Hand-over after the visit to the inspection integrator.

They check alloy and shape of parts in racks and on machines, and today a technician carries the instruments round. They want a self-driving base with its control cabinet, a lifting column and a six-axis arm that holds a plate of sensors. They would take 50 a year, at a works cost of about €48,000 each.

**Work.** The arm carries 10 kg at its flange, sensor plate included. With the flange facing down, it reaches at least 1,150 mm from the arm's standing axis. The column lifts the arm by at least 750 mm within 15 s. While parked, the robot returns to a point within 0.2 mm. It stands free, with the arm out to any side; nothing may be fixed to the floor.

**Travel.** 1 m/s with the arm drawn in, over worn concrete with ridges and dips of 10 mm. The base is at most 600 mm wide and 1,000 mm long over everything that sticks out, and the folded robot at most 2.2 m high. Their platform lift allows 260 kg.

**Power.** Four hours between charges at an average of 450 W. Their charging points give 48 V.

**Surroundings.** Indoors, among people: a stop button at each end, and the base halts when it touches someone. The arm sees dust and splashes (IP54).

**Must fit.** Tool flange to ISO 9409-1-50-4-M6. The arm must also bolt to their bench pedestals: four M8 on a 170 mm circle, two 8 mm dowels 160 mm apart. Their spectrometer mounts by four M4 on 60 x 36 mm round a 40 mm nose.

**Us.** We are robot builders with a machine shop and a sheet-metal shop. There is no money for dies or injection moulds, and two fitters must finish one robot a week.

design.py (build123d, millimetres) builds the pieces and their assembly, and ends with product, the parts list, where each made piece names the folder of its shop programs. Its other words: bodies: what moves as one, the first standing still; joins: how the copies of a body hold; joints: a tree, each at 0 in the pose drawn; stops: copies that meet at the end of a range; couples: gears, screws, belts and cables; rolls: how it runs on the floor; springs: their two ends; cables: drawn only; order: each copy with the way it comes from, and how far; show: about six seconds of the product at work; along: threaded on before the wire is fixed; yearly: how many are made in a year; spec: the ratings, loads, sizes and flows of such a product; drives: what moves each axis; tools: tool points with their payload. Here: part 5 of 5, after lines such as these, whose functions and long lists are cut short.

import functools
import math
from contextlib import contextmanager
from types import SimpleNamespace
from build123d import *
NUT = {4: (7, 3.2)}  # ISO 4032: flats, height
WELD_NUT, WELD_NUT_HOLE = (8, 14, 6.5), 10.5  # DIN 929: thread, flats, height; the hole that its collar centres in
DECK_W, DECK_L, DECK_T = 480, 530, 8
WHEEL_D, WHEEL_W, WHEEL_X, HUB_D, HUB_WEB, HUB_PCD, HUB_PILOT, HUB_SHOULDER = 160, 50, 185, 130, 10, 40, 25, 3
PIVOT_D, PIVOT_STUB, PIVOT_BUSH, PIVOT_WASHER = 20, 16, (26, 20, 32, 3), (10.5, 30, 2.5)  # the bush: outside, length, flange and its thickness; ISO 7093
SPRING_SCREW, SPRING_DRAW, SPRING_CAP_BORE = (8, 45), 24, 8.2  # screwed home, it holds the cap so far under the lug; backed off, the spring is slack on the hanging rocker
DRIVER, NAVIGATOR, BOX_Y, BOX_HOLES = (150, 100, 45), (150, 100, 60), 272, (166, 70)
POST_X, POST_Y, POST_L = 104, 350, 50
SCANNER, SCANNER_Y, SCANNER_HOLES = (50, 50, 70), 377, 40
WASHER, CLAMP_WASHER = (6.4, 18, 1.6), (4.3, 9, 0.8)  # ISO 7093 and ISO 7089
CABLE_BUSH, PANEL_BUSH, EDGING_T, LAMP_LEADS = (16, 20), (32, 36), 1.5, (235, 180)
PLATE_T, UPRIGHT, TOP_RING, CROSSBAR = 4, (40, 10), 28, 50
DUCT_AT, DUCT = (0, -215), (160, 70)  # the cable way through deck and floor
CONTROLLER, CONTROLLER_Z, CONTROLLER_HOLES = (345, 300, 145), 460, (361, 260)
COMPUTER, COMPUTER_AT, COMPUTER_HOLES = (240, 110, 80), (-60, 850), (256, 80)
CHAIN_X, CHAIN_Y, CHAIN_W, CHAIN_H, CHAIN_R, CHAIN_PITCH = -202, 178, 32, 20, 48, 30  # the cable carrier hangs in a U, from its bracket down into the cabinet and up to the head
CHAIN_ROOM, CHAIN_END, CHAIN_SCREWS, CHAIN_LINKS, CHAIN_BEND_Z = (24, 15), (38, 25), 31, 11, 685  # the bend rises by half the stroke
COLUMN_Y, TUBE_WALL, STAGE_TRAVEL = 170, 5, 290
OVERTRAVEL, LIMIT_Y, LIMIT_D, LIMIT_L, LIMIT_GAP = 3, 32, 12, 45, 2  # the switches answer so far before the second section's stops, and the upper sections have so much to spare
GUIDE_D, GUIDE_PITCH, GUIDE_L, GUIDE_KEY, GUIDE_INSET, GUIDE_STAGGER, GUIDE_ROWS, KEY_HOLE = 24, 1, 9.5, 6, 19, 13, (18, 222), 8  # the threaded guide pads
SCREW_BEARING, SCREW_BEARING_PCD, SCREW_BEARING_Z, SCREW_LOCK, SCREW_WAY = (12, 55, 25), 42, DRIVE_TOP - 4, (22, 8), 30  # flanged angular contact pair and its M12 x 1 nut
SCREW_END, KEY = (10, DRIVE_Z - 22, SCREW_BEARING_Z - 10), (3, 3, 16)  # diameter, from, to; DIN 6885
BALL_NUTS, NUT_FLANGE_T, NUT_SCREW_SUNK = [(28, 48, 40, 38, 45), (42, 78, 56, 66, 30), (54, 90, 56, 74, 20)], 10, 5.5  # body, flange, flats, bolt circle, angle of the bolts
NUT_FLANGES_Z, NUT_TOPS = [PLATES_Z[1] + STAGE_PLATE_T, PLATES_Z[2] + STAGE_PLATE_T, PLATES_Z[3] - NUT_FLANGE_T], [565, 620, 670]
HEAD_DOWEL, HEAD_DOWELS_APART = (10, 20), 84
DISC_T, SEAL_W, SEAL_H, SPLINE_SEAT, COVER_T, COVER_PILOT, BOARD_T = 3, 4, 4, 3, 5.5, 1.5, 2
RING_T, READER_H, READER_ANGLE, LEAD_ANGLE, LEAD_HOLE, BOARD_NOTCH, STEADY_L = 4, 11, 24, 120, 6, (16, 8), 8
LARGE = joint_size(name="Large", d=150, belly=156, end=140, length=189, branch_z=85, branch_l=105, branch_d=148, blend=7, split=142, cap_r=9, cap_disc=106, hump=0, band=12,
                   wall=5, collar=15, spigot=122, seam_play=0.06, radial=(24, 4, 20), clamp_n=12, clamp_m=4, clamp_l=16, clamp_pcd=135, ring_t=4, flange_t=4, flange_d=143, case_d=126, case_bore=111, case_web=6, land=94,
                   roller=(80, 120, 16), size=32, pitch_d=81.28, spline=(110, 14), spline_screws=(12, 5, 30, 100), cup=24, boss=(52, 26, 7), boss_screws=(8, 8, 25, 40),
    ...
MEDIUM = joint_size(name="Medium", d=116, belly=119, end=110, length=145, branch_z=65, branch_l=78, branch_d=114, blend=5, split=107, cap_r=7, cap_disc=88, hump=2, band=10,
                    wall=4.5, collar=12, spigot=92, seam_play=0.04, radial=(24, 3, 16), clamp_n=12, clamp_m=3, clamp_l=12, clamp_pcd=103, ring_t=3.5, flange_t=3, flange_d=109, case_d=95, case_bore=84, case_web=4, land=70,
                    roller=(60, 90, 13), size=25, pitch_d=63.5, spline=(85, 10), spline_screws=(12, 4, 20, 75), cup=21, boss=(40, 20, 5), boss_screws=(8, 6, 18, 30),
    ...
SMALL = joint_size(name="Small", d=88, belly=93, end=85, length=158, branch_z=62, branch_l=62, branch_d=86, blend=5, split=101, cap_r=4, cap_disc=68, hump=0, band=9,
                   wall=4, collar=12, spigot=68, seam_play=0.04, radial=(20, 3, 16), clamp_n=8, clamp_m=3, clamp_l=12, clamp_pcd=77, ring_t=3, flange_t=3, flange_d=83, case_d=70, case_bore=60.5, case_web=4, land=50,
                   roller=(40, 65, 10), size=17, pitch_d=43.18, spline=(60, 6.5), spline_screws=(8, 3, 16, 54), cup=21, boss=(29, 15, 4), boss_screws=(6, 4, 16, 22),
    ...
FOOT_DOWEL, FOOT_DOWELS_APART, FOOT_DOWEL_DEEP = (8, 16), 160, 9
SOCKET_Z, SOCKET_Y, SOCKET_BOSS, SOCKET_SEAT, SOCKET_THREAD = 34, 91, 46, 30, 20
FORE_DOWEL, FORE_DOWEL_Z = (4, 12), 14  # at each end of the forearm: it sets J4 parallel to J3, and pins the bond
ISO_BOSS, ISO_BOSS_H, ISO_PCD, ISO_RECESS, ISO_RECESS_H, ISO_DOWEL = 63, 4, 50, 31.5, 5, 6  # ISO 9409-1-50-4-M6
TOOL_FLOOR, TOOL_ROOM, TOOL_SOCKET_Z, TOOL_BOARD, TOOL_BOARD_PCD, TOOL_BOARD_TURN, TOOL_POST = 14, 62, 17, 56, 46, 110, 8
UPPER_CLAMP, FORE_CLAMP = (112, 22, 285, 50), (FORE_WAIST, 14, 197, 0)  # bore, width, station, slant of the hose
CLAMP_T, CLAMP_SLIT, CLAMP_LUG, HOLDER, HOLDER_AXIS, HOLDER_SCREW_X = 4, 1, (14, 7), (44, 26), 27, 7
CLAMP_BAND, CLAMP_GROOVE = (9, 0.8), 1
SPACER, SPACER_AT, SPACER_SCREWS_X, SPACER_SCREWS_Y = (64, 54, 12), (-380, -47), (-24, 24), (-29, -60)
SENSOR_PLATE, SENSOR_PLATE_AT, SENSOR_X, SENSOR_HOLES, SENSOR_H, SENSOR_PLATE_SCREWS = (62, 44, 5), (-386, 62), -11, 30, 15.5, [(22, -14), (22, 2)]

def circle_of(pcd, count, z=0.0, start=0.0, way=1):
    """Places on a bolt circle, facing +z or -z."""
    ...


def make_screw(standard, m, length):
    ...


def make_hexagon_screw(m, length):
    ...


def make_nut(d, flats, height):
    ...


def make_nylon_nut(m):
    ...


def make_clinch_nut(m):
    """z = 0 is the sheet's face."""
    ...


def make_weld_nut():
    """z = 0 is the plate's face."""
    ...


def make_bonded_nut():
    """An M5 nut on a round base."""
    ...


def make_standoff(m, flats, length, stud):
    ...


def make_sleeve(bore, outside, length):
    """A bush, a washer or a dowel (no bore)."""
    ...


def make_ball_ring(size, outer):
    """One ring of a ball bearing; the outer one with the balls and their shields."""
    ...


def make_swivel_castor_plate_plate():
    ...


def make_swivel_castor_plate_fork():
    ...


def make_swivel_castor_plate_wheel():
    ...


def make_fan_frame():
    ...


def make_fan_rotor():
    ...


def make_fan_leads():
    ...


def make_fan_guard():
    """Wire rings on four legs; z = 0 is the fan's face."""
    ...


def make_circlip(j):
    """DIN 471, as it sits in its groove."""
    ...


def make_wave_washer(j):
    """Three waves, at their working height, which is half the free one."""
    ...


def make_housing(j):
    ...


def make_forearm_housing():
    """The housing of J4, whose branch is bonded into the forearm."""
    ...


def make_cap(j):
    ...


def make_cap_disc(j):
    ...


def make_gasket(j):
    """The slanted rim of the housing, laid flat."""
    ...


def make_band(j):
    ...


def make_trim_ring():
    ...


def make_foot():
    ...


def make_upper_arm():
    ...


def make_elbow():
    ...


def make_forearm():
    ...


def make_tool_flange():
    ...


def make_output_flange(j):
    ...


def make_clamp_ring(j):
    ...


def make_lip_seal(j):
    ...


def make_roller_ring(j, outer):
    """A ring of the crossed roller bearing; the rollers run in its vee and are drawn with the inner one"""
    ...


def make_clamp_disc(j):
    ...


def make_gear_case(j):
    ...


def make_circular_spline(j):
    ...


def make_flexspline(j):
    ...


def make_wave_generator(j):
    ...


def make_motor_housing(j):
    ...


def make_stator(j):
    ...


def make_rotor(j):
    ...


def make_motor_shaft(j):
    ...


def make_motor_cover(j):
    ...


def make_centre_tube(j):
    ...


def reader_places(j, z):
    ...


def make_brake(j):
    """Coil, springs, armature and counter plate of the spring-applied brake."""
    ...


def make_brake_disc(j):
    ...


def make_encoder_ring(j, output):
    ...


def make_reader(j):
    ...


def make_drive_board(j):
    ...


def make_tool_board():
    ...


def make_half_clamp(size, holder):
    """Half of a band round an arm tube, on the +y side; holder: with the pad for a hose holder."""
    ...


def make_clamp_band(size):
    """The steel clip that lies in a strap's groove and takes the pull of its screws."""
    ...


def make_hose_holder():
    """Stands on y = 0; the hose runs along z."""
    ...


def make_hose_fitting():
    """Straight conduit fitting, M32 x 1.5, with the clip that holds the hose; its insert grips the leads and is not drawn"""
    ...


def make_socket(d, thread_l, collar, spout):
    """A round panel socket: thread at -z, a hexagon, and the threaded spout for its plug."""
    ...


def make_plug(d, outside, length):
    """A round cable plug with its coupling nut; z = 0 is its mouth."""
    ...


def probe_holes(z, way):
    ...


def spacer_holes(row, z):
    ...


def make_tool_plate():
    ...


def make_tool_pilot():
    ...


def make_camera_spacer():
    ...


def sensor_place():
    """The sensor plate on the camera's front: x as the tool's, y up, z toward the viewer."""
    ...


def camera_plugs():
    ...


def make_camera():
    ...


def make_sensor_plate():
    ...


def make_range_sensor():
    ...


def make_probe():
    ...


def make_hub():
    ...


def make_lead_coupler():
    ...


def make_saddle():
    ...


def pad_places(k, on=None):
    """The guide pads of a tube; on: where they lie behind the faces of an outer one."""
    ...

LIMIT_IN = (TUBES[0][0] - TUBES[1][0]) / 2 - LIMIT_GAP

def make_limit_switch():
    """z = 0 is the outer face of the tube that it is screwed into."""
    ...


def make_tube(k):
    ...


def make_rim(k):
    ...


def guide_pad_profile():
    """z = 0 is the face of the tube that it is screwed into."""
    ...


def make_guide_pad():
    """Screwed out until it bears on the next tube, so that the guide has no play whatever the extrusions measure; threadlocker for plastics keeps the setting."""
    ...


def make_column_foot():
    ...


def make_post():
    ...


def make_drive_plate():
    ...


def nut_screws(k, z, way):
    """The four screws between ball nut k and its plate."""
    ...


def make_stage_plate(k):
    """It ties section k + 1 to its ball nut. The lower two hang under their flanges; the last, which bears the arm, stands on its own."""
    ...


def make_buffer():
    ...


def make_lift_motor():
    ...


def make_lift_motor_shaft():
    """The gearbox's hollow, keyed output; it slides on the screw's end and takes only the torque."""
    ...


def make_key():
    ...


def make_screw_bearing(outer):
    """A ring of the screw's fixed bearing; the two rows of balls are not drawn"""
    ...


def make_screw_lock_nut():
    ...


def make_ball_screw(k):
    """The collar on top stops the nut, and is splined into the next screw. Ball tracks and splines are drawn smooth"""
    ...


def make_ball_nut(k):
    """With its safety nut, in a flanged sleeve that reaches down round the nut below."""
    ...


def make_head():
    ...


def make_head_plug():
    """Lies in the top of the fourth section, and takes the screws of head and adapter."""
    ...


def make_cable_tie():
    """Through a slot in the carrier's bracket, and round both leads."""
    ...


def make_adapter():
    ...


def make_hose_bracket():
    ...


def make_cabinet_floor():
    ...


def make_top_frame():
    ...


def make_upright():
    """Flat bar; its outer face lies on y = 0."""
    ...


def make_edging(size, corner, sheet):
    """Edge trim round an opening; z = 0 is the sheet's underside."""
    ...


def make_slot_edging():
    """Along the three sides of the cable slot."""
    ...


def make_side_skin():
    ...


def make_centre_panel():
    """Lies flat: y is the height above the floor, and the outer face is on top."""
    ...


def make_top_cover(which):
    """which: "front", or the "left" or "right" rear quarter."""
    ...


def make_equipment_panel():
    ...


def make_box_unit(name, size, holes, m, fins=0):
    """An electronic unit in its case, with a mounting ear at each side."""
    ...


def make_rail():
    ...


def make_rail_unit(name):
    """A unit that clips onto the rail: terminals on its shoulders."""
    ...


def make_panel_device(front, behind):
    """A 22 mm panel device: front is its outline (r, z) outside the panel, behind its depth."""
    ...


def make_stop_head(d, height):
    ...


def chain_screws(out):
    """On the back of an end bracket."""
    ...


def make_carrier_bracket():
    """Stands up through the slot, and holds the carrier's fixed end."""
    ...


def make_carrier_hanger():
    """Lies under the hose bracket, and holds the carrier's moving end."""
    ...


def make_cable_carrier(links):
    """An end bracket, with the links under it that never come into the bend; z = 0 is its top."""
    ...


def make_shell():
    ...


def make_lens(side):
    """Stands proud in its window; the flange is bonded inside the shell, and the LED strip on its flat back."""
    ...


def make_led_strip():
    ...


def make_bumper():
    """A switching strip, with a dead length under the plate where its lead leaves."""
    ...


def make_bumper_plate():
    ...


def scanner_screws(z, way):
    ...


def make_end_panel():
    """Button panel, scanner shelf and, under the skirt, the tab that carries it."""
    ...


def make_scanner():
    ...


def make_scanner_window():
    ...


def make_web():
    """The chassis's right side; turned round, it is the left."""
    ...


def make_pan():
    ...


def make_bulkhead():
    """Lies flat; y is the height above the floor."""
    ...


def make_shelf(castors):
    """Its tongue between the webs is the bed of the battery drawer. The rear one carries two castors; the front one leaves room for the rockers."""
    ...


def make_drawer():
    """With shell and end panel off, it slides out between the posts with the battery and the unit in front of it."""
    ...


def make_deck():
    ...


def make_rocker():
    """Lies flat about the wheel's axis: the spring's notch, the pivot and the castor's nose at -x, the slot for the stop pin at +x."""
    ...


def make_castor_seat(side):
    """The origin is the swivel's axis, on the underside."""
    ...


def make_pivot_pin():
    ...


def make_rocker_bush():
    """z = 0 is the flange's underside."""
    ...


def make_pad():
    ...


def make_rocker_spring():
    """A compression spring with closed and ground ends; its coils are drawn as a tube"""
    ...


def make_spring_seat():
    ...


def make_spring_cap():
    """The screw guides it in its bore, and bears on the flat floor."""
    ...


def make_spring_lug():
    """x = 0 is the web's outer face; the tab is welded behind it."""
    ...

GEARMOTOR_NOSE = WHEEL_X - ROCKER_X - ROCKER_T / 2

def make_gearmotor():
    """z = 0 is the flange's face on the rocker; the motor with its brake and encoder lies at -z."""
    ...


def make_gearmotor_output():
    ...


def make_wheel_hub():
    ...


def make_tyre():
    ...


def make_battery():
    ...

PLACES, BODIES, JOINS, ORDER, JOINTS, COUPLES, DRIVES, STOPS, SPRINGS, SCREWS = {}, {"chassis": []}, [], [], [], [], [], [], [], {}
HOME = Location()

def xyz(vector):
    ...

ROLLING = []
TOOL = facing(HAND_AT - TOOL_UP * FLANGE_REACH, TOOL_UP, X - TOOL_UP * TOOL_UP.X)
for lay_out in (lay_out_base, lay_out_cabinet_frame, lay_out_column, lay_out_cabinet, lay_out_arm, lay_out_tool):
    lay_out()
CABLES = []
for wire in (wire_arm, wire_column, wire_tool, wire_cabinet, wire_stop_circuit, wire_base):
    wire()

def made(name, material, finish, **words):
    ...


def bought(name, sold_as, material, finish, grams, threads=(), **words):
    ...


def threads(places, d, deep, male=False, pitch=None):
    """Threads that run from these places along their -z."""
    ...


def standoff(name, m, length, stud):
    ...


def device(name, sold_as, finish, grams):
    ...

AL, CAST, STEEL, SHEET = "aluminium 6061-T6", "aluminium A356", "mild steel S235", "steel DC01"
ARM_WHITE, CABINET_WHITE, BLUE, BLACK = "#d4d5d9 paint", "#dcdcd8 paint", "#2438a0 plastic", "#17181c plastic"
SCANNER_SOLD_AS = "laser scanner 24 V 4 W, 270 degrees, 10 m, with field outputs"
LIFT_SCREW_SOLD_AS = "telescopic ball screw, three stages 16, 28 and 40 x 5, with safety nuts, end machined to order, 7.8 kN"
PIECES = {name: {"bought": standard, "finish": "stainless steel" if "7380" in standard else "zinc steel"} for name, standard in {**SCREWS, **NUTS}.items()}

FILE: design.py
for entry in (
    *(made(name, STEEL, "black paint") for name in ("Pan", "Web", "Bulkhead", "Front shelf", "Castor shelf", "Battery drawer", "Deck", "Left castor seat", "Right castor seat")),
    *(made(name, STEEL, "grey paint") for name in ("Cabinet floor", "Upright", "Top frame")),
    *(made(name, SHEET, CABINET_WHITE) for name in ("Side skin", "Centre panel", "Front cover", "Left cover", "Right cover")),
    *(made(name, AL, "aluminium") for name in ("Rocker", "Wheel hub", "Column foot", "Drive plate", "Second plate", "Third plate", "Fourth plate", "Column head", "Head plug", "Arm adapter", "Tool plate", "Tool pilot", "Camera spacer", "Tool flange")),
    *(made(f"Column tube {k + 1}", "aluminium 6063-T6", "aluminium", **({"threads": threads(pad_places(k), GUIDE_D, TUBE_WALL, pitch=GUIDE_PITCH)} if k else {})) for k in range(4)),
    *(made(f"Column rim {k + 1}", "PA12", "#8d8f92 plastic") for k in range(3)),
    made("Drive post", "steel C45", "zinc steel"), made("Pivot pin", "structural steel S355", "black paint"),
    *(made(name, CAST, ARM_WHITE) for name in ("Arm foot", "Upper arm", "Elbow", "Forearm housing")),
    *(made(f"{name} clamp {half}", "PA12", "#c9c9c9 plastic") for name in ("Upper", "Forearm") for half in ("saddle", "strap")),
    *(made(f"{hand} lens", "resin", "#7dffb0 plastic") for hand in ("Left", "Right")),
    made("Base shell", "ABS", "#46484c paint"), *(made(name, SHEET, "black paint") for name in ("End panel", "Carrier bracket", "Carrier hanger")),
    made("Equipment panel", "galvanised steel DX51D", "zinc steel"), made("Bumper plate", "stainless steel 304", "stainless steel"),
    made("Guide pad", "acetal (POM)", "white plastic", threads=threads([Pos(0, 0, guide_pad_profile()[-1][1])], GUIDE_D, GUIDE_L, True, GUIDE_PITCH)), made("Rocker pad", "acetal (POM)", "white plastic"),
    made("Hose bracket", "aluminium 5052-H32", "aluminium"), made("Sensor plate", "aluminium 5052-H32", "aluminium"),
    made("Forearm", AL, ARM_WHITE), made("Trim ring", "silicone", BLUE), made("Hose holder", "PA12", BLACK), made("Tool board", "FR4", "green"),
    *(bought(f"Castor {name}", "heavy-duty swivel castor, top plate 77 x 67, 75 x 32 polyurethane, 200 kg", material, finish, grams)
      for name, material, finish, grams in (("plate", "zinc steel", "zinc steel", 230), ("fork", "zinc steel", "zinc steel", 340), ("wheel", "polyurethane on aluminium", "grey", 230))),
    bought("Wheel gearmotor", "brushless servo gearmotor 48 V 400 W, planetary 20 to 1, with brake and encoder", "steel", "black paint", 2900),
    bought("Wheel gearmotor output", "brushless servo gearmotor 48 V 400 W, planetary 20 to 1, with brake and encoder", "steel", "bright steel", 330, threads(circle_of(HUB_PCD, 6, GEARMOTOR_NOSE), 6, 12)),
    bought("Tyre", "band tyre 160 x 50 x 130, polyurethane on a steel band, 400 kg", "polyurethane on steel", "#b5482a plastic", 720),
    bought("Weld nut M8", "hexagon weld nut M8, DIN 929", "steel", "black paint", 5, threads([Pos(0, 0, WELD_NUT[2])], 8, WELD_NUT[2])),
    bought("Bonded nut", "nut M5 on a round base of 23, for bonding", "zinc steel", "zinc steel", 5, threads([Pos(0, 0, 5.5)], 5, 5.5)),
    bought("Rocker bush", "flanged sintered bush 20 x 26 x 20, flange 32 x 3", "sintered bronze", "bronze", 34),
    bought("Pivot washer", "large washer ISO7093 M10, 30 x 2.5", "steel", "zinc steel", 12),
    bought("Battery", "lithium-ion battery pack 48 V 25 Ah with protection board, fuse, thermistor and key switch input", "cells in a steel case", "#2b4a7a paint", 7000),
    bought("Wheel driver", "two-channel servo driver 48 V 2 x 30 A with brake outputs, quick-stop and brake release inputs", "aluminium", "black paint", 800),
    bought("Navigation computer", "navigation controller 24 V 20 W with gyro and lamp outputs", "aluminium", "aluminium", 1000),
    bought("Laser scanner", SCANNER_SOLD_AS, "aluminium", BLACK, 110, threads([Pos(0, SCANNER_Y, 0) * at for at in scanner_screws(0, -1)], 3, 7)),
    bought("Scanner window", SCANNER_SOLD_AS, "polycarbonate", "#08080a plastic", 20),
    bought("LED strip", "LED strip module 24 V 1 W, green, self-adhesive", "silicone", "white plastic", 6),
    bought("Bumper", "self-adhesive safety switching strip 34 x 3.5, 24 V, with end resistor, cut to length", "rubber EPDM", "black rubber", 170),
    device("Base stop", "emergency stop button 22 mm, 30 mm head, yellow collar, twist release, 2 NC", "#e0a010 plastic", 45),
    bought("Base stop head", "emergency stop button 22 mm, 30 mm head, yellow collar, twist release, 2 NC", "pa6", "#d02a20 plastic", 9),
    device("Top stop", "emergency stop button 22 mm, 29 mm head, metal collar, twist release, 2 NC", "stainless steel", 50),
    bought("Top stop head", "emergency stop button 22 mm, 29 mm head, metal collar, twist release, 2 NC", "pa6", "#d02a20 plastic", 10),
    device("Power button", "panel push button 22 mm, latching, flush, 5 A, lit green 24 V", "#30e890 plastic", 34),
    device("Reset button", "stainless reset button 22 mm, momentary, 1 NO, 24 V", "stainless steel", 34),
    device("Mode switch", "panel push button 22 mm, latching, raised, 5 A", "chrome", 38),
    device("Brake release switch", "key-operated selector 22 mm, three positions, springs back to the middle, 2 NO, 24 V 3 A", "chrome", 60),
    device("Battery switch", "key-operated selector 22 mm, off and on, 2 NO, 48 V 1 A", "chrome", 60),
    device("Charge socket", "charging socket 22 mm, 48 V 20 A, keyed, with pilot contact and cap", BLACK, 35),
    device("Service port", "panel socket 22 mm with sealing cap", BLACK, 30), device("Blank plug", "blanking plug 22 mm, black", BLACK, 5), device("White plug", "blanking plug 22 mm, white", "#dcdcd8 plastic", 5),
    bought("Panel nut", "panel nut M22 x 1", "brass", "nickel", 5, threads([Pos(0, 0, 3)], 22, 3, pitch=1)),
    *(bought(f"Fan {name}", "axial fan 120 x 120 x 25, 24 V, 135 m3/h", material, BLACK, grams)
      for name, material, grams in (("frame", "pbt, glass-filled", 101.5), ("rotor", "pbt, glass-filled, on a steel ring magnet", 70), ("leads", "copper wire in pvc", 0.18))),
    bought("Fan guard", "wire finger guard 120 x 120", "steel wire", "chrome", 35),
    bought("Arm controller", "robot controller 48 V 30 A with safety and brake release inputs", "steel", "#50535a paint", 9000),
    bought("Vision computer", "fanless vision computer 24 V 60 W", "aluminium", "#30323a paint", 2600),
    bought("Mounting rail", "mounting rail 35 x 7.5, EN 60715, 420 long", "zinc steel", "zinc steel", 150),
    bought("Main breaker", "circuit breaker 2 poles 63 A DC, with rail clip", "pa6", "white plastic", 250),
    bought("Contactor", "DC contactor 65 A, coil 24 V, with rail clip", "pa6", "grey plastic", 550),
    bought("Safety relay", "safety relay 24 V, ten two-channel inputs, manual reset, direct and delayed outputs, with rail clip", "pa6", "#e8c010 plastic", 350),
    bought("Converter", "DC converter 48 V to 24 V 240 W, with rail clip", "aluminium", "aluminium", 900),
    bought("Terminal block", "distribution terminal block 2 poles 100 A, fuses 30, 16 and 10 A, with rail clip", "pa6", "grey plastic", 220),
    bought("Fuse terminal", "two-tier fuse terminal, 10 A and 16 A, with rail clip", "pa6", BLACK, 40),
    bought("Network switch", "Ethernet switch 24 V 4 W, 8 ports, with rail clip", "steel", "#2b4a7a paint", 350),
    bought("Lift driver", "servo driver 48 V 15 A with brake output, limit and quick-stop inputs, with rail clip", "aluminium", "black paint", 550),
    bought("Cable carrier", f"cable carrier 24 x 15, radius {CHAIN_R}, 32 links, with its moving end bracket", "pa6", BLACK, 320, threads(chain_screws(0), 3, 8)),
    bought("Carrier end", "fixed end bracket for cable carrier 24 x 15, with strain relief", "pa6", BLACK, 14, threads(chain_screws(0), 3, 8)),
    bought("Lift gearmotor", "servo gearmotor 48 V 200 W, planetary 10 to 1, hollow output, with brake and encoder", "steel", "black paint", 2500),
    bought("Lift gearmotor output", "servo gearmotor 48 V 200 W, planetary 10 to 1, hollow output, with brake and encoder", "steel", "bright steel", 90),
    *(bought(f"Screw bearing {name} ring", "flanged axial angular contact ball bearing 12 x 55 x 25, double row, sealed", "bearing steel 100Cr6", "bright steel", grams) for name, grams in (("outer", 300), ("inner", 70))),
    bought("Screw lock nut", "precision lock nut M12 x 1, 22 x 8, self-locking", "steel", "blackened steel", 14, threads([Pos(0, 0, SCREW_LOCK[1])], SCREW_BEARING[0], SCREW_LOCK[1], pitch=1)),
    bought("Limit switch", "inductive sensor M12 x 1, 24 V, 4 mm on any metal, flush", "brass", "nickel", 30, threads([Pos(0, 0, LIMIT_L - LIMIT_IN - 6)], LIMIT_D, LIMIT_L - 6, True, 1)),
    bought("Switch nut", "thin nut M12 x 1", "brass", "nickel", 4, threads([Pos(0, 0, 4)], LIMIT_D, 4, pitch=1)),
    bought("Ball screw key", "square-ended parallel key DIN6885 B 3 x 3 x 16", "steel C45", "bright steel", 1.1),
    bought("Lead coupler", "two-way USB and power splitter, in line", "pvc", BLACK, 18),
    *(bought(f"Ball screw {k + 1}", LIFT_SCREW_SOLD_AS, "bearing steel", "bright steel", grams, () if k else threads([Pos(0, 0, SCREW_BEARING_Z + 1)], SCREW_BEARING[0], SCREW_BEARING_Z + 1 - SCREW_END[2], True, 1))
      for k, grams in enumerate((640, 840, 1230))),
    *(bought(f"Ball nut {k + 1}", LIFT_SCREW_SOLD_AS, "bearing steel", "grey steel", grams, threads(nut_screws(k, NUT_FLANGES_Z[k], -1), 5, NUT_FLANGE_T)) for k, grams in enumerate((260, 720, 780))),
    bought("Lift buffer", "stop buffer 20 x 35 with stud M6", "polyurethane on steel", BLACK, 22, threads([HOME], 6, 10, True)),
    {f"{name} dowel": {"bought": "ISO2338 {}x{}".format(*size)} for name, size in (("Head", HEAD_DOWEL), ("Foot", FOOT_DOWEL), ("Forearm", FORE_DOWEL), ("Tool", (ISO_DOWEL, 14)))},
    *(bought(f"{name} clamp band", f"half pipe clip {size[0] + 2 * (CLAMP_T - CLAMP_GROOVE)}, band 9 x 0.8, with two ears", "stainless steel", "stainless steel", round(size[0] / 9)) for name, size in (("Upper", UPPER_CLAMP), ("Forearm", FORE_CLAMP))),
    bought("Hose fitting", "conduit fitting M32 x 1.5, straight, with strain relief", "pa6", "#6a6e78 plastic", 34, threads([HOME], 32, 11, True, 1.5)),
    bought("Fitting nut", "lock nut M32 x 1.5", "pa6", "#6a6e78 plastic", 5, threads([Pos(0, 0, 6)], 32, 6, pitch=1.5)),
    bought("Arm socket", "circular panel socket M20, power and bus, 30 A, keyed", "brass", "nickel", 55, threads([HOME], SOCKET_THREAD, 12, True, 1.5) + threads([Pos(0, 0, 13)], SOCKET_THREAD, 8, True, 1)),
    bought("Arm plug", "circular cable plug M20, power and bus, 30 A, keyed", "brass", "nickel", 80, threads([Pos(0, 0, 8)], SOCKET_THREAD, 8, pitch=1)),
    bought("Tool socket", "circular panel socket M8, 8 poles, with cap", "brass", "nickel", 8, threads([HOME], 8, 8, True, 1)),
    bought("Camera plug", "circular cable plug M12, 8 poles, keyed", "brass and polyurethane", BLACK, 25, threads([Pos(0, 0, 4.8)], 12, 4.8, pitch=1)),
    bought("Camera", "3D camera 24 V 12 W, Ethernet", "aluminium", "#23262d paint", 750, threads(spacer_holes(1, SPACER[2]), 5, 8) + threads([sensor_place() * Pos(*at) for at in SENSOR_PLATE_SCREWS], 3, 7) + threads([at * Pos(0, 0, 9) for at in camera_plugs()], 12, 6, True, 1)),
    bought("Range sensor", "ultrasonic range sensor 24 V 1 W", "pbt", "#2a3560 plastic", 70),
    bought("Inspection probe", "handheld spectrometer 24 V 15 W with robot mount", "abs", "#b8b8b8 plastic", 1500, threads(probe_holes(0, -1), 4, 9)),
    bought("Signal hub", "USB and signal hub 24 V 3 W", "aluminium", "#17181c paint", 130),
    bought("Tie saddle", "cable tie saddle, screwed", "pa6", "white plastic", 1),
    bought("Forming screw M3x12", "thread-forming countersunk screw 3 x 12, for plastics", "stainless steel", "stainless steel", 0.7, threads([Pos(0, 0, -2)], 3, 10, True, -1.1)),
    bought("Shell washer", "large washer 6.4 x 18 x 1.6, ISO 7093", "stainless steel", "stainless steel", 2.8),
    bought("Cable bush", "cable bush 16 x 20 x 6", "rubber EPDM", "black rubber", 0.8), bought("Panel bush", "cable bush 32 x 36 x 6", "rubber EPDM", "black rubber", 1.5),
    bought("Duct edging", "self-adhesive edge trim for plate of 12, cut to length", "rubber EPDM", "black rubber", 18), bought("Slot edging", "self-adhesive edge trim for sheet of 1.5, cut to length", "rubber EPDM", "black rubber", 8),
    bought("Cable tie", "cable tie 4.8 x 120", "pa6", BLACK, 0.5),
    bought("Lead bush", "cable bush 4 x 6 x 5", "silicone", "black rubber", 0.1),
    *(standoff(f"Standoff M3x{length}", 3, length, 6) for length in (TOOL_POST, MEDIUM.posts[1], LARGE.posts[1], SMALL.posts[1])),
    *(standoff(f"Standoff M3x{length}+10", 3, length, 10) for length in (SMALL.posts[0], LARGE.posts[0])),
    *(standoff(f"Standoff M6x{length}", 6, length, 8) for length in (20, POST_L))):
    PIECES.update(entry)

for j in (LARGE, MEDIUM, SMALL):
    g, part = j.grams, j.name + " "
    reducer = f"strain wave reducer, hollow-shaft cup set {j.size}, {j.ratio} to 1, {j.reducer_nm} N m on average, {j.peak} at the peak"
    motor = f"frameless torque motor {j.stator} x {j.stack}, bore {j.rotor_bore}, 48 V, {j.motor_nm} N m"
    roller, ball = ("{} bearing {} x {} x {}".format(kind, *size) for kind, size in (("crossed roller", j.roller), ("sealed thin section ball", j.ball)))
    brake = f"spring-applied brake {j.brake_nm} N m, 24 V, bore {j.nose} with a flat, {j.brake[0]} x {j.brake[1]}"
    for entry in (
        made(part + "housing", CAST, ARM_WHITE), made(part + "cap", "PA12", "#c6c7cb paint"), made(part + "cap disc", "ABS", "#cfd1da plastic"), made(part + "gasket", "foam", "#9a9ca0 plastic"),
        made(part + "band", "silicone", BLUE), made(part + "output flange", "aluminium 7075-T6", "aluminium"), made(part + "clamp disc", "alloy steel 42CrMo4", "blackened steel"), made(part + "drive board", "FR4", "green"),
        *(made(part + name, AL, "aluminium") for name in ("clamp ring", "gear case", "motor housing", "motor cover")),
        made(part + "motor shaft", "alloy steel 42CrMo4", "bright steel"), made(part + "centre tube", "stainless steel 304", "stainless steel"),
        bought(part + "circular spline", reducer, "cast iron", "grey steel", g["spline"]), bought(part + "flexspline", reducer, "alloy steel", "bright steel", g["cup"]),
        bought(part + "wave generator", reducer, "bearing steel", "bright steel", g["wave"]),
        bought(part + "stator", motor, "laminated silicon steel and copper", "copper", g["stator"]), bought(part + "rotor", motor, "steel ring with neodymium magnets", "nickel", g["rotor"]),
        *(bought(f"{part}{kind} {ring} ring", sold_as, "bearing steel", "bright steel", grams / 2) for kind, sold_as, grams in (("roller bearing", roller, g["roller"]), ("bearing", ball, g["ball"])) for ring in ("inner", "outer")),
        bought(part + "brake", brake, "steel", "blackened steel", round(0.85 * g["brake"]), threads(reader_places(j, j.encoder_z), 3, 6)), bought(part + "brake disc", brake, "steel", "grey steel", round(0.15 * g["brake"])),
        bought(part + "dowel", "hardened dowel pin {} x {}, ISO 8734".format(*j.dowels[1:]), "bearing steel", "bright steel", round(0.0062 * j.dowels[1] ** 2 * j.dowels[2], 1)),
        bought(part + "circlip", f"shaft circlip DIN 471 {j.nose} x {j.clip[3]}, groove {j.clip[0]} x {j.clip[1]}", "spring steel", "blackened steel", round(j.nose**2 / 290, 1), flexible=True),
        bought(part + "wave washer", f"wave spring washer {j.ball[1] - 0.4} x {j.wave[0]} x {j.wave[1]}, free height {2 * j.wave[2]}, {j.wave[3]} N", "spring steel", "blackened steel", round(j.ball[1] ** 2 * j.wave[1] / 550, 1), flexible=True),
        bought(part + "steady bush", f"polymer sleeve bearing {j.tube[0]} x {j.shaft_bore} x {STEADY_L}, dry running", "ptfe compound", "#d8c890 plastic", 0.5),
        bought(part + "lip seal", f"rotary shaft seal {j.land} x {j.land + 2 * SEAL_H} x {SEAL_W}, NBR", "rubber NBR", "black rubber", round(j.land / 12)),
        bought(part + "motor encoder ring", f"magnetic encoder ring {j.encoder}, bore {j.nose}, incremental", "stainless steel", "grey steel", round(j.encoder**2 / 70)),
        bought(part + "output encoder ring", f"magnetic encoder ring {j.encoder}, bore {j.tube[0]}, absolute 18 bit", "stainless steel", "grey steel", round(j.encoder**2 / 55)),
        bought(part + "encoder reader", f"two-track encoder reader 5 V for rings of {j.encoder}", "pbt", BLACK, 8)):
        PIECES.update(entry)

for entry in (made("Rocker spring", "spring steel", "blackened steel"), made("Spring lug", STEEL, "black paint"), *(made(f"Spring {end}", "free-cutting steel 11SMnPb30", "zinc steel") for end in ("seat", "cap"))):
    PIECES.update(entry)


def copies(name, piece):
    return [at * piece for at in PLACES[name]]


if __name__ == "__main__":
    assembly = Compound(children=[
        PLACES["Pan"][0] * make_pan(),  # Pan-1
        *copies("Web", make_web()),  # Web
        *copies("Bulkhead", make_bulkhead()),  # Bulkhead
        *copies("Pivot pin", make_pivot_pin()),  # Pivot pin
        PLACES["Front shelf"][0] * make_shelf(False),  # Front shelf-1
        PLACES["Castor shelf"][0] * make_shelf(True),  # Castor shelf-1
        *copies("Cable bush", make_sleeve(CABLE_BUSH[0], CABLE_BUSH[1] + 0.6, 6)),  # Cable bush
        *copies("Castor plate", make_swivel_castor_plate_plate()),  # Castor plate
        *copies("Castor fork", make_swivel_castor_plate_fork()),  # Castor fork
        *copies("Castor wheel", make_swivel_castor_plate_wheel()),  # Castor wheel

        *copies("Rocker", make_rocker()),  # Rocker
        *copies("Rocker bush", make_rocker_bush()),  # Rocker bush
        *copies("Rocker pad", make_pad()),  # Rocker pad
        *copies("Spring lug", make_spring_lug()),  # Spring lug
        *copies("Spring seat", make_spring_seat()),  # Spring seat
        *copies("Rocker spring", make_rocker_spring()),  # Rocker spring
        *copies("Spring cap", make_spring_cap()),  # Spring cap
        PLACES["Left castor seat"][0] * make_castor_seat(-1),  # Left castor seat-1
        PLACES["Right castor seat"][0] * make_castor_seat(1),  # Right castor seat-1
        *copies("Pivot washer", make_sleeve(*PIVOT_WASHER)),  # Pivot washer
        *copies("Wheel gearmotor", make_gearmotor()),  # Wheel gearmotor
        *copies("Wheel gearmotor output", make_gearmotor_output()),  # Wheel gearmotor output
        *copies("Wheel hub", make_wheel_hub()),  # Wheel hub
        *copies("Tyre", make_tyre()),  # Tyre
        *copies("Battery drawer", make_drawer()),  # Battery drawer
        *copies("Battery", make_battery()),  # Battery
        PLACES["Wheel driver"][0] * make_box_unit("Wheel driver", DRIVER, BOX_HOLES, 4, 10),  # Wheel driver-1
        *copies("End panel", make_end_panel()),  # End panel
        *copies("Laser scanner", make_scanner()),  # Laser scanner
        *copies("Scanner window", make_scanner_window()),  # Scanner window
        *copies("Base stop", make_panel_device([(18.5, 0), (18.5, 6), (13, 11)], 47)),  # Base stop
        *copies("Base stop head", make_stop_head(29, 20)),  # Base stop head
        *copies("Panel nut", make_nut(22, 25, 3)),  # Panel nut
        PLACES["Blank plug"][0] * make_panel_device([(12.5, 0), (12, 1.5)], 17),  # Blank plug-1
        PLACES["Mode switch"][0] * make_panel_device([(14, 0), (14, 3), (11, 6), (9, 6), (9, 9)], 32),  # Mode switch-1
        PLACES["Reset button"][0] * make_panel_device([(12.5, 0), (12.5, 1.2), (11, 2.2), (8.5, 2.2), (8.5, 2.5)], 32),  # Reset button-1
        *copies("Power button", make_panel_device([(12.5, 0), (12.5, 1.2), (11, 2.2), (8.5, 2.2), (8.5, 2.5)], 32)),  # Power button
        *copies("Base shell", make_shell()),  # Base shell
        *copies("Left lens", make_lens(-1)),  # Left lens
        *copies("LED strip", make_led_strip()),  # LED strip
        *copies("Right lens", make_lens(1)),  # Right lens
        *copies("Bumper", make_bumper()),  # Bumper
        *copies("Bumper plate", make_bumper_plate()),  # Bumper plate
        *copies("Bonded nut", make_bonded_nut()),  # Bonded nut
        *copies("Shell washer", make_sleeve(*WASHER)),  # Shell washer
        PLACES["Navigation computer"][0] * make_box_unit("Navigation computer", NAVIGATOR, BOX_HOLES, 4, 10),  # Navigation computer-1
        *copies("Service port", make_panel_device([(19, 0), (19, 4), (21, 4), (21, 13), (19, 15)], 32)),  # Service port
        PLACES["Charge socket"][0] * make_panel_device([(14, 0), (14, 4), (15, 4), (15, 12), (13, 14)], 32),  # Charge socket-1
        PLACES["Brake release switch"][0] * make_panel_device([(14, 0), (14, 3), (11, 5), (11, 10)], 47),  # Brake release switch-1
        PLACES["Battery switch"][0] * make_panel_device([(14, 0), (14, 3), (11, 5), (11, 10)], 47),  # Battery switch-1
        PLACES["Deck"][0] * make_deck(),  # Deck-1
        PLACES["Cabinet floor"][0] * make_cabinet_floor(),  # Cabinet floor-1
        *copies("Upright", make_upright()),  # Upright
        PLACES["Top frame"][0] * make_top_frame(),  # Top frame-1
        PLACES["Duct edging"][0] * make_edging(DUCT, 15, DECK_T + PLATE_T),  # Duct edging-1
        PLACES["Column foot"][0] * make_column_foot(),  # Column foot-1
        *copies("Drive post", make_post()),  # Drive post
        PLACES["Drive plate"][0] * make_drive_plate(),  # Drive plate-1
        PLACES["Lift gearmotor"][0] * make_lift_motor(),  # Lift gearmotor-1
        PLACES["Lift gearmotor output"][0] * make_lift_motor_shaft(),  # Lift gearmotor output-1
        *copies("Lift buffer", make_buffer()),  # Lift buffer
        PLACES["Ball screw 1"][0] * make_ball_screw(0),  # Ball screw 1-1
        PLACES["Ball screw 2"][0] * make_ball_screw(1),  # Ball screw 2-1
        PLACES["Ball screw 3"][0] * make_ball_screw(2),  # Ball screw 3-1
        PLACES["Screw bearing outer ring"][0] * make_screw_bearing(True),  # Screw bearing outer ring-1
        PLACES["Screw bearing inner ring"][0] * make_screw_bearing(False),  # Screw bearing inner ring-1
        PLACES["Screw lock nut"][0] * make_screw_lock_nut(),  # Screw lock nut-1
        PLACES["Ball screw key"][0] * make_key(),  # Ball screw key-1
        PLACES["Second plate"][0] * make_stage_plate(1),  # Second plate-1
        PLACES["Ball nut 1"][0] * make_ball_nut(0),  # Ball nut 1-1
        PLACES["Ball nut 2"][0] * make_ball_nut(1),  # Ball nut 2-1
        PLACES["Ball nut 3"][0] * make_ball_nut(2),  # Ball nut 3-1
        PLACES["Third plate"][0] * make_stage_plate(2),  # Third plate-1
        PLACES["Fourth plate"][0] * make_stage_plate(3),  # Fourth plate-1
        *copies("Guide pad", make_guide_pad()),  # Guide pad
        PLACES["Column tube 4"][0] * make_tube(3),  # Column tube 4-1
        PLACES["Column tube 3"][0] * make_tube(2),  # Column tube 3-1
        PLACES["Column rim 3"][0] * make_rim(2),  # Column rim 3-1
        PLACES["Column tube 2"][0] * make_tube(1),  # Column tube 2-1
        PLACES["Column rim 2"][0] * make_rim(1),  # Column rim 2-1
        PLACES["Column tube 1"][0] * make_tube(0),  # Column tube 1-1
        PLACES["Column rim 1"][0] * make_rim(0),  # Column rim 1-1
        *copies("Limit switch", make_limit_switch()),  # Limit switch
        *copies("Switch nut", make_nut(LIMIT_D, 17, 4)),  # Switch nut
        PLACES["Equipment panel"][0] * make_equipment_panel(),  # Equipment panel-1
        *copies("Panel bush", make_sleeve(PANEL_BUSH[0], PANEL_BUSH[1] + 0.9, 6)),  # Panel bush
        PLACES["Arm controller"][0] * make_box_unit("Arm controller", CONTROLLER, CONTROLLER_HOLES, 4),  # Arm controller-1
        PLACES["Vision computer"][0] * make_box_unit("Vision computer", COMPUTER, COMPUTER_HOLES, 4, 14),  # Vision computer-1
        PLACES["Mounting rail"][0] * make_rail(),  # Mounting rail-1
        PLACES["Lift driver"][0] * make_rail_unit("Lift driver"),  # Lift driver-1
        PLACES["Network switch"][0] * make_rail_unit("Network switch"),  # Network switch-1
        PLACES["Terminal block"][0] * make_rail_unit("Terminal block"),  # Terminal block-1
        PLACES["Converter"][0] * make_rail_unit("Converter"),  # Converter-1
        PLACES["Safety relay"][0] * make_rail_unit("Safety relay"),  # Safety relay-1
        *copies("Contactor", make_rail_unit("Contactor")),  # Contactor
        PLACES["Main breaker"][0] * make_rail_unit("Main breaker"),  # Main breaker-1
        PLACES["Fuse terminal"][0] * make_rail_unit("Fuse terminal"),  # Fuse terminal-1
        PLACES["Carrier bracket"][0] * make_carrier_bracket(),  # Carrier bracket-1
        PLACES["Carrier end"][0] * make_cable_carrier(0),  # Carrier end-1
        PLACES["Carrier hanger"][0] * make_carrier_hanger(),  # Carrier hanger-1
        PLACES["Cable carrier"][0] * make_cable_carrier(CHAIN_LINKS),  # Cable carrier-1
        PLACES["Front cover"][0] * make_top_cover("front"),  # Front cover-1
        PLACES["Top stop"][0] * make_panel_device([(14.5, 0), (14.5, 7)], 47),  # Top stop-1
        PLACES["Top stop head"][0] * make_stop_head(30, 26),  # Top stop head-1
        *copies("White plug", make_panel_device([(13, 0), (12, 1.2)], 17)),  # White plug
        PLACES["Left cover"][0] * make_top_cover("left"),  # Left cover-1
        PLACES["Slot edging"][0] * make_slot_edging(),  # Slot edging-1
        PLACES["Right cover"][0] * make_top_cover("right"),  # Right cover-1
        *copies("Side skin", make_side_skin()),  # Side skin
        *copies("Centre panel", make_centre_panel()),  # Centre panel
        *copies("Fan frame", make_fan_frame()),  # Fan frame
        *copies("Fan rotor", make_fan_rotor()),  # Fan rotor
        *copies("Fan leads", make_fan_leads()),  # Fan leads
        *copies("Fan guard", make_fan_guard()),  # Fan guard
        PLACES["Column head"][0] * make_head(),  # Column head-1
        PLACES["Head plug"][0] * make_head_plug(),  # Head plug-1
        PLACES["Arm adapter"][0] * make_adapter(),  # Arm adapter-1
        *copies("Head dowel", make_sleeve(0, *HEAD_DOWEL)),  # Head dowel
        *copies("Foot dowel", make_sleeve(0, *FOOT_DOWEL)),  # Foot dowel
        PLACES["Hose bracket"][0] * make_hose_bracket(),  # Hose bracket-1
        *copies("Hose fitting", make_hose_fitting()),  # Hose fitting
        PLACES["Fitting nut"][0] * make_nut(32, 38, 6),  # Fitting nut-1
        *copies("Cable tie", make_cable_tie()),  # Cable tie
        PLACES["Arm foot"][0] * make_foot(),  # Arm foot-1
        PLACES["Arm socket"][0] * make_socket(SOCKET_THREAD, 12, 25, 13),  # Arm socket-1
        PLACES["Arm plug"][0] * make_plug(SOCKET_THREAD, 25, 34),  # Arm plug-1
        *copies("Large housing", make_housing(LARGE)),  # Large housing
        *copies("Large motor housing", make_motor_housing(LARGE)),  # Large motor housing
        *copies("Large stator", make_stator(LARGE)),  # Large stator
        *copies("Lead bush", make_sleeve(4, LEAD_HOLE + 0.2, 5)),  # Lead bush
        *copies("Large motor shaft", make_motor_shaft(LARGE)),  # Large motor shaft
        *copies("Large steady bush", make_sleeve(LARGE.tube[0] + 0.1, LARGE.shaft_bore + 0.08, STEADY_L)),  # Large steady bush
        *copies("Large rotor", make_rotor(LARGE)),  # Large rotor
        *copies("Large bearing inner ring", make_ball_ring(LARGE.ball, False)),  # Large bearing inner ring
        *copies("Large bearing outer ring", make_ball_ring(LARGE.ball, True)),  # Large bearing outer ring
        *copies("Large motor cover", make_motor_cover(LARGE)),  # Large motor cover
        *copies("Large brake", make_brake(LARGE)),  # Large brake
        *copies("Large brake disc", make_brake_disc(LARGE)),  # Large brake disc
        *copies("Large motor encoder ring", make_encoder_ring(LARGE, False)),  # Large motor encoder ring
        *copies("Large wave generator", make_wave_generator(LARGE)),  # Large wave generator
        *copies("Large circlip", make_circlip(LARGE)),  # Large circlip
        *copies("Large wave washer", make_wave_washer(LARGE)),  # Large wave washer
        *copies("Large circular spline", make_circular_spline(LARGE)),  # Large circular spline
        *copies("Large gear case", make_gear_case(LARGE)),  # Large gear case
        *copies("Large output flange", make_output_flange(LARGE)),  # Large output flange
        *copies("Large centre tube", make_centre_tube(LARGE)),  # Large centre tube
        *copies("Large clamp ring", make_clamp_ring(LARGE)),  # Large clamp ring
        *copies("Large lip seal", make_lip_seal(LARGE)),  # Large lip seal
        *copies("Large roller bearing inner ring", make_roller_ring(LARGE, False)),  # Large roller bearing inner ring
        *copies("Large roller bearing outer ring", make_roller_ring(LARGE, True)),  # Large roller bearing outer ring
        *copies("Large clamp disc", make_clamp_disc(LARGE)),  # Large clamp disc
        *copies("Large flexspline", make_flexspline(LARGE)),  # Large flexspline
        *copies("Large dowel", make_sleeve(0, LARGE.dowels[1] + 0.004, LARGE.dowels[2])),  # Large dowel
        *copies("Large output encoder ring", make_encoder_ring(LARGE, True)),  # Large output encoder ring
        *copies("Large encoder reader", make_reader(LARGE)),  # Large encoder reader
        *copies("Large drive board", make_drive_board(LARGE)),  # Large drive board
        *copies("Large gasket", make_gasket(LARGE)),  # Large gasket
        *copies("Large cap", make_cap(LARGE)),  # Large cap
        *copies("Large cap disc", make_cap_disc(LARGE)),  # Large cap disc
        *copies("Large band", make_band(LARGE)),  # Large band
        PLACES["Upper arm"][0] * make_upper_arm(),  # Upper arm-1
        PLACES["Medium housing"][0] * make_housing(MEDIUM),  # Medium housing-1
        PLACES["Medium motor housing"][0] * make_motor_housing(MEDIUM),  # Medium motor housing-1
        PLACES["Medium stator"][0] * make_stator(MEDIUM),  # Medium stator-1
        PLACES["Medium motor shaft"][0] * make_motor_shaft(MEDIUM),  # Medium motor shaft-1
        PLACES["Medium steady bush"][0] * make_sleeve(MEDIUM.tube[0] + 0.1, MEDIUM.shaft_bore + 0.08, STEADY_L),  # Medium steady bush-1
        PLACES["Medium rotor"][0] * make_rotor(MEDIUM),  # Medium rotor-1
        *copies("Medium bearing inner ring", make_ball_ring(MEDIUM.ball, False)),  # Medium bearing inner ring
        *copies("Medium bearing outer ring", make_ball_ring(MEDIUM.ball, True)),  # Medium bearing outer ring
        PLACES["Medium motor cover"][0] * make_motor_cover(MEDIUM),  # Medium motor cover-1
        PLACES["Medium brake"][0] * make_brake(MEDIUM),  # Medium brake-1
        PLACES["Medium brake disc"][0] * make_brake_disc(MEDIUM),  # Medium brake disc-1
        PLACES["Medium motor encoder ring"][0] * make_encoder_ring(MEDIUM, False),  # Medium motor encoder ring-1
        PLACES["Medium wave generator"][0] * make_wave_generator(MEDIUM),  # Medium wave generator-1
        PLACES["Medium circlip"][0] * make_circlip(MEDIUM),  # Medium circlip-1
        PLACES["Medium wave washer"][0] * make_wave_washer(MEDIUM),  # Medium wave washer-1
        PLACES["Medium circular spline"][0] * make_circular_spline(MEDIUM),  # Medium circular spline-1
        PLACES["Medium gear case"][0] * make_gear_case(MEDIUM),  # Medium gear case-1
        PLACES["Medium output flange"][0] * make_output_flange(MEDIUM),  # Medium output flange-1
        PLACES["Medium centre tube"][0] * make_centre_tube(MEDIUM),  # Medium centre tube-1
        PLACES["Medium clamp ring"][0] * make_clamp_ring(MEDIUM),  # Medium clamp ring-1
        PLACES["Medium lip seal"][0] * make_lip_seal(MEDIUM),  # Medium lip seal-1
        PLACES["Medium roller bearing inner ring"][0] * make_roller_ring(MEDIUM, False),  # Medium roller bearing inner ring-1
        PLACES["Medium roller bearing outer ring"][0] * make_roller_ring(MEDIUM, True),  # Medium roller bearing outer ring-1
        PLACES["Medium clamp disc"][0] * make_clamp_disc(MEDIUM),  # Medium clamp disc-1
        PLACES["Medium flexspline"][0] * make_flexspline(MEDIUM),  # Medium flexspline-1
        *copies("Medium dowel", make_sleeve(0, MEDIUM.dowels[1] + 0.004, MEDIUM.dowels[2])),  # Medium dowel
        PLACES["Medium output encoder ring"][0] * make_encoder_ring(MEDIUM, True),  # Medium output encoder ring-1
        PLACES["Medium encoder reader"][0] * make_reader(MEDIUM),  # Medium encoder reader-1
        PLACES["Medium drive board"][0] * make_drive_board(MEDIUM),  # Medium drive board-1
        PLACES["Medium gasket"][0] * make_gasket(MEDIUM),  # Medium gasket-1
        PLACES["Medium cap"][0] * make_cap(MEDIUM),  # Medium cap-1
        PLACES["Medium cap disc"][0] * make_cap_disc(MEDIUM),  # Medium cap disc-1
        *copies("Medium band", make_band(MEDIUM)),  # Medium band
        PLACES["Elbow"][0] * make_elbow(),  # Elbow-1
        PLACES["Forearm"][0] * make_forearm(),  # Forearm-1
        *copies("Trim ring", make_trim_ring()),  # Trim ring
        *copies("Forearm dowel", make_sleeve(0, *FORE_DOWEL)),  # Forearm dowel
        PLACES["Forearm housing"][0] * make_forearm_housing(),  # Forearm housing-1
        *copies("Small motor housing", make_motor_housing(SMALL)),  # Small motor housing
        *copies("Small stator", make_stator(SMALL)),  # Small stator
        *copies("Small motor shaft", make_motor_shaft(SMALL)),  # Small motor shaft
        *copies("Small steady bush", make_sleeve(SMALL.tube[0] + 0.1, SMALL.shaft_bore + 0.08, STEADY_L)),  # Small steady bush
        *copies("Small rotor", make_rotor(SMALL)),  # Small rotor
        *copies("Small bearing inner ring", make_ball_ring(SMALL.ball, False)),  # Small bearing inner ring
        *copies("Small bearing outer ring", make_ball_ring(SMALL.ball, True)),  # Small bearing outer ring
        *copies("Small motor cover", make_motor_cover(SMALL)),  # Small motor cover
        *copies("Small brake", make_brake(SMALL)),  # Small brake
        *copies("Small brake disc", make_brake_disc(SMALL)),  # Small brake disc
        *copies("Small motor encoder ring", make_encoder_ring(SMALL, False)),  # Small motor encoder ring
        *copies("Small wave generator", make_wave_generator(SMALL)),  # Small wave generator
        *copies("Small circlip", make_circlip(SMALL)),  # Small circlip
        *copies("Small wave washer", make_wave_washer(SMALL)),  # Small wave washer
        *copies("Small circular spline", make_circular_spline(SMALL)),  # Small circular spline
        *copies("Small gear case", make_gear_case(SMALL)),  # Small gear case
        *copies("Small output flange", make_output_flange(SMALL)),  # Small output flange
        *copies("Small centre tube", make_centre_tube(SMALL)),  # Small centre tube
        *copies("Small clamp ring", make_clamp_ring(SMALL)),  # Small clamp ring
        *copies("Small lip seal", make_lip_seal(SMALL)),  # Small lip seal
        *copies("Small roller bearing inner ring", make_roller_ring(SMALL, False)),  # Small roller bearing inner ring
        *copies("Small roller bearing outer ring", make_roller_ring(SMALL, True)),  # Small roller bearing outer ring
        *copies("Small clamp disc", make_clamp_disc(SMALL)),  # Small clamp disc
        *copies("Small flexspline", make_flexspline(SMALL)),  # Small flexspline
        *copies("Small dowel", make_sleeve(0, SMALL.dowels[1] + 0.004, SMALL.dowels[2])),  # Small dowel
        *copies("Small output encoder ring", make_encoder_ring(SMALL, True)),  # Small output encoder ring
        *copies("Small encoder reader", make_reader(SMALL)),  # Small encoder reader
        *copies("Small drive board", make_drive_board(SMALL)),  # Small drive board
        *copies("Small gasket", make_gasket(SMALL)),  # Small gasket
        *copies("Small cap", make_cap(SMALL)),  # Small cap
        *copies("Small cap disc", make_cap_disc(SMALL)),  # Small cap disc
        *copies("Small housing", make_housing(SMALL)),  # Small housing
        *copies("Small band", make_band(SMALL)),  # Small band
        PLACES["Tool flange"][0] * make_tool_flange(),  # Tool flange-1
        PLACES["Tool socket"][0] * make_socket(8, 8, 10, 6),  # Tool socket-1
        PLACES["Tool board"][0] * make_tool_board(),  # Tool board-1
        PLACES["Upper clamp saddle"][0] * make_half_clamp(UPPER_CLAMP, True),  # Upper clamp saddle-1
        *copies("Hose holder", make_hose_holder()),  # Hose holder
        PLACES["Upper clamp strap"][0] * make_half_clamp(UPPER_CLAMP, False),  # Upper clamp strap-1
        PLACES["Upper clamp band"][0] * make_clamp_band(UPPER_CLAMP),  # Upper clamp band-1
        PLACES["Forearm clamp saddle"][0] * make_half_clamp(FORE_CLAMP, True),  # Forearm clamp saddle-1
        PLACES["Forearm clamp strap"][0] * make_half_clamp(FORE_CLAMP, False),  # Forearm clamp strap-1
        PLACES["Forearm clamp band"][0] * make_clamp_band(FORE_CLAMP),  # Forearm clamp band-1
        PLACES["Tool dowel"][0] * make_sleeve(0, ISO_DOWEL, 14),  # Tool dowel-1
        PLACES["Tool plate"][0] * make_tool_plate(),  # Tool plate-1
        PLACES["Tool pilot"][0] * make_tool_pilot(),  # Tool pilot-1
        PLACES["Inspection probe"][0] * make_probe(),  # Inspection probe-1
        PLACES["Camera spacer"][0] * make_camera_spacer(),  # Camera spacer-1
        PLACES["Camera"][0] * make_camera(),  # Camera-1
        PLACES["Sensor plate"][0] * make_sensor_plate(),  # Sensor plate-1
        PLACES["Range sensor"][0] * make_range_sensor(),  # Range sensor-1
        *copies("Camera plug", make_plug(12, 15, 46)),  # Camera plug
        PLACES["Signal hub"][0] * make_hub(),  # Signal hub-1
        *copies("Tie saddle", make_saddle()),  # Tie saddle
        PLACES["Lead coupler"][0] * make_lead_coupler(),  # Lead coupler-1
        *copies("Button screw M3x5", make_screw("ISO7380", 3, 5)),  # Button screw M3x5
        *copies("Button screw M3x8", make_screw("ISO7380", 3, 8)),  # Button screw M3x8
        *copies("Button screw M3x10", make_screw("ISO7380", 3, 10)),  # Button screw M3x10
        *copies("Button screw M4x8", make_screw("ISO7380", 4, 8)),  # Button screw M4x8
        *copies("Button screw M4x16", make_screw("ISO7380", 4, 16)),  # Button screw M4x16
        *copies("Button screw M4x35", make_screw("ISO7380", 4, 35)),  # Button screw M4x35
        *copies("Button screw M6x12", make_screw("ISO7380", 6, 12)),  # Button screw M6x12
        *copies("Button screw M6x25", make_screw("ISO7380", 6, 25)),  # Button screw M6x25
        *copies("Cap screw M3x6", make_screw("ISO4762", 3, 6)),  # Cap screw M3x6
        *copies("Cap screw M3x8", make_screw("ISO4762", 3, 8)),  # Cap screw M3x8
        *copies("Cap screw M3x12", make_screw("ISO4762", 3, 12)),  # Cap screw M3x12
        *copies("Cap screw M3x16", make_screw("ISO4762", 3, 16)),  # Cap screw M3x16
        *copies("Cap screw M3x20", make_screw("ISO4762", 3, 20)),  # Cap screw M3x20
        *copies("Cap screw M4x6", make_screw("ISO4762", 4, 6)),  # Cap screw M4x6
        *copies("Cap screw M4x8", make_screw("ISO4762", 4, 8)),  # Cap screw M4x8
        *copies("Cap screw M4x16", make_screw("ISO4762", 4, 16)),  # Cap screw M4x16
        *copies("Cap screw M4x20", make_screw("ISO4762", 4, 20)),  # Cap screw M4x20
        *copies("Cap screw M4x25", make_screw("ISO4762", 4, 25)),  # Cap screw M4x25
        *copies("Cap screw M5x8", make_screw("ISO4762", 5, 8)),  # Cap screw M5x8
        *copies("Cap screw M5x10", make_screw("ISO4762", 5, 10)),  # Cap screw M5x10
        *copies("Cap screw M5x12", make_screw("ISO4762", 5, 12)),  # Cap screw M5x12
        *copies("Cap screw M5x20", make_screw("ISO4762", 5, 20)),  # Cap screw M5x20
        *copies("Cap screw M5x25", make_screw("ISO4762", 5, 25)),  # Cap screw M5x25
        *copies("Cap screw M5x30", make_screw("ISO4762", 5, 30)),  # Cap screw M5x30
        *copies("Cap screw M6x10", make_screw("ISO4762", 6, 10)),  # Cap screw M6x10
        *copies("Cap screw M6x12", make_screw("ISO4762", 6, 12)),  # Cap screw M6x12
        *copies("Cap screw M6x18", make_screw("ISO4762", 6, 18)),  # Cap screw M6x18
        *copies("Cap screw M6x20", make_screw("ISO4762", 6, 20)),  # Cap screw M6x20
        *copies("Cap screw M6x35", make_screw("ISO4762", 6, 35)),  # Cap screw M6x35
        *copies("Cap screw M8x14", make_screw("ISO4762", 8, 14)),  # Cap screw M8x14
        *copies("Cap screw M8x25", make_screw("ISO4762", 8, 25)),  # Cap screw M8x25
        *copies("Cap screw M8x30", make_screw("ISO4762", 8, 30)),  # Cap screw M8x30
        *copies("Cap screw M8x35", make_screw("ISO4762", 8, 35)),  # Cap screw M8x35
        *copies("Cap screw M10x20", make_screw("ISO4762", 10, 20)),  # Cap screw M10x20
        *copies("Countersunk screw M3x10", make_screw("ISO10642", 3, 10)),  # Countersunk screw M3x10
        *copies("Countersunk screw M3x16", make_screw("ISO10642", 3, 16)),  # Countersunk screw M3x16
        *copies("Countersunk screw M4x12", make_screw("ISO10642", 4, 12)),  # Countersunk screw M4x12
        *copies("Countersunk screw M4x20", make_screw("ISO10642", 4, 20)),  # Countersunk screw M4x20
        *copies("Countersunk screw M5x10", make_screw("ISO10642", 5, 10)),  # Countersunk screw M5x10
        *copies("Countersunk screw M5x20", make_screw("ISO10642", 5, 20)),  # Countersunk screw M5x20
        *copies("Countersunk screw M6x16", make_screw("ISO10642", 6, 16)),  # Countersunk screw M6x16
        *copies("Countersunk screw M6x20", make_screw("ISO10642", 6, 20)),  # Countersunk screw M6x20
        *copies("Countersunk screw M8x20", make_screw("ISO10642", 8, 20)),  # Countersunk screw M8x20
        *copies("Countersunk screw M8x30", make_screw("ISO10642", 8, 30)),  # Countersunk screw M8x30
        *copies("Countersunk screw M8x40", make_screw("ISO10642", 8, 40)),  # Countersunk screw M8x40
        *copies("Hexagon screw M8x45", make_hexagon_screw(*SPRING_SCREW)),  # Hexagon screw M8x45
        *copies("Forming screw M3x12", make_screw("forming", 3, 12)),  # Forming screw M3x12
        *copies("Clinch nut M4", make_clinch_nut(4)),  # Clinch nut M4
        *copies("Clinch nut M5", make_clinch_nut(5)),  # Clinch nut M5
        *copies("Lock nut M4", make_nylon_nut(4)),  # Lock nut M4
        *copies("Lock nut M8", make_nylon_nut(8)),  # Lock nut M8
        *copies("Nut M4", make_nut(4, *NUT[4])),  # Nut M4
        *copies("Standoff M3x8", make_standoff(3, 5.5, 8, 6)),  # Standoff M3x8
        *copies("Standoff M3x10", make_standoff(3, 5.5, 10, 6)),  # Standoff M3x10
        *copies("Standoff M3x25", make_standoff(3, 5.5, 25, 6)),  # Standoff M3x25
        *copies("Standoff M3x25+10", make_standoff(3, 5.5, 25, 10)),  # Standoff M3x25+10
        *copies("Standoff M3x30+10", make_standoff(3, 5.5, 30, 10)),  # Standoff M3x30+10
        *copies("Standoff M3x35", make_standoff(3, 5.5, 35, 6)),  # Standoff M3x35
        *copies("Standoff M6x20", make_standoff(6, 10, 20, 8)),  # Standoff M6x20
        *copies("Standoff M6x50", make_standoff(6, 10, 50, 8)),  # Standoff M6x50
        *copies("Washer M4", make_sleeve(*CLAMP_WASHER)),  # Washer M4
        *copies("Weld nut M8", make_weld_nut()),  # Weld nut M8
    ])

product = {
    "name": "Mobile manipulator with lifting column",
    "yearly": 50,
    "pieces": PIECES,
    "bodies": BODIES,
    "joins": JOINS,
    "joints": JOINTS,
    "stops": STOPS,
    "springs": SPRINGS,
    "couples": COUPLES,
    "drives": DRIVES,
    "rolls": {"along": [0, -1, 0], "wheels": ROLLING},
    "tools": [{"on": "Tool flange-1", "at": xyz(TOOL.position), "payload_kg": 10}],  # at the flange; the sensor plate's 4 kg are part of it
    "cables": CABLES,
    "order": ORDER,
    "show": [{"move": {"roll": 400}, "seconds": 1.5},
             {"move": {"lift": 160}, "seconds": 1.2},
             {"move": {"J1": -35, "J2": -25, "J3": 45, "J4": 20, "J6": 40}, "seconds": 1.5},
             {"move": {"J1": 25, "J4": 50, "J5": 30, "J6": -20}, "seconds": 1.5},
             {"move": {"J1": 0, "J2": 0, "J3": 0, "J4": 0, "J5": 0, "J6": 0}, "seconds": 1.3},
             {"move": {"lift": 0}, "seconds": 1}],
    "spec": {"grams": 228000, "volts": 48, "watts": 450, "run_hours": 4, "mates": [["Tool flange-1", "PCD 50"], ["Arm foot-1", "PCD 170"]]},
}
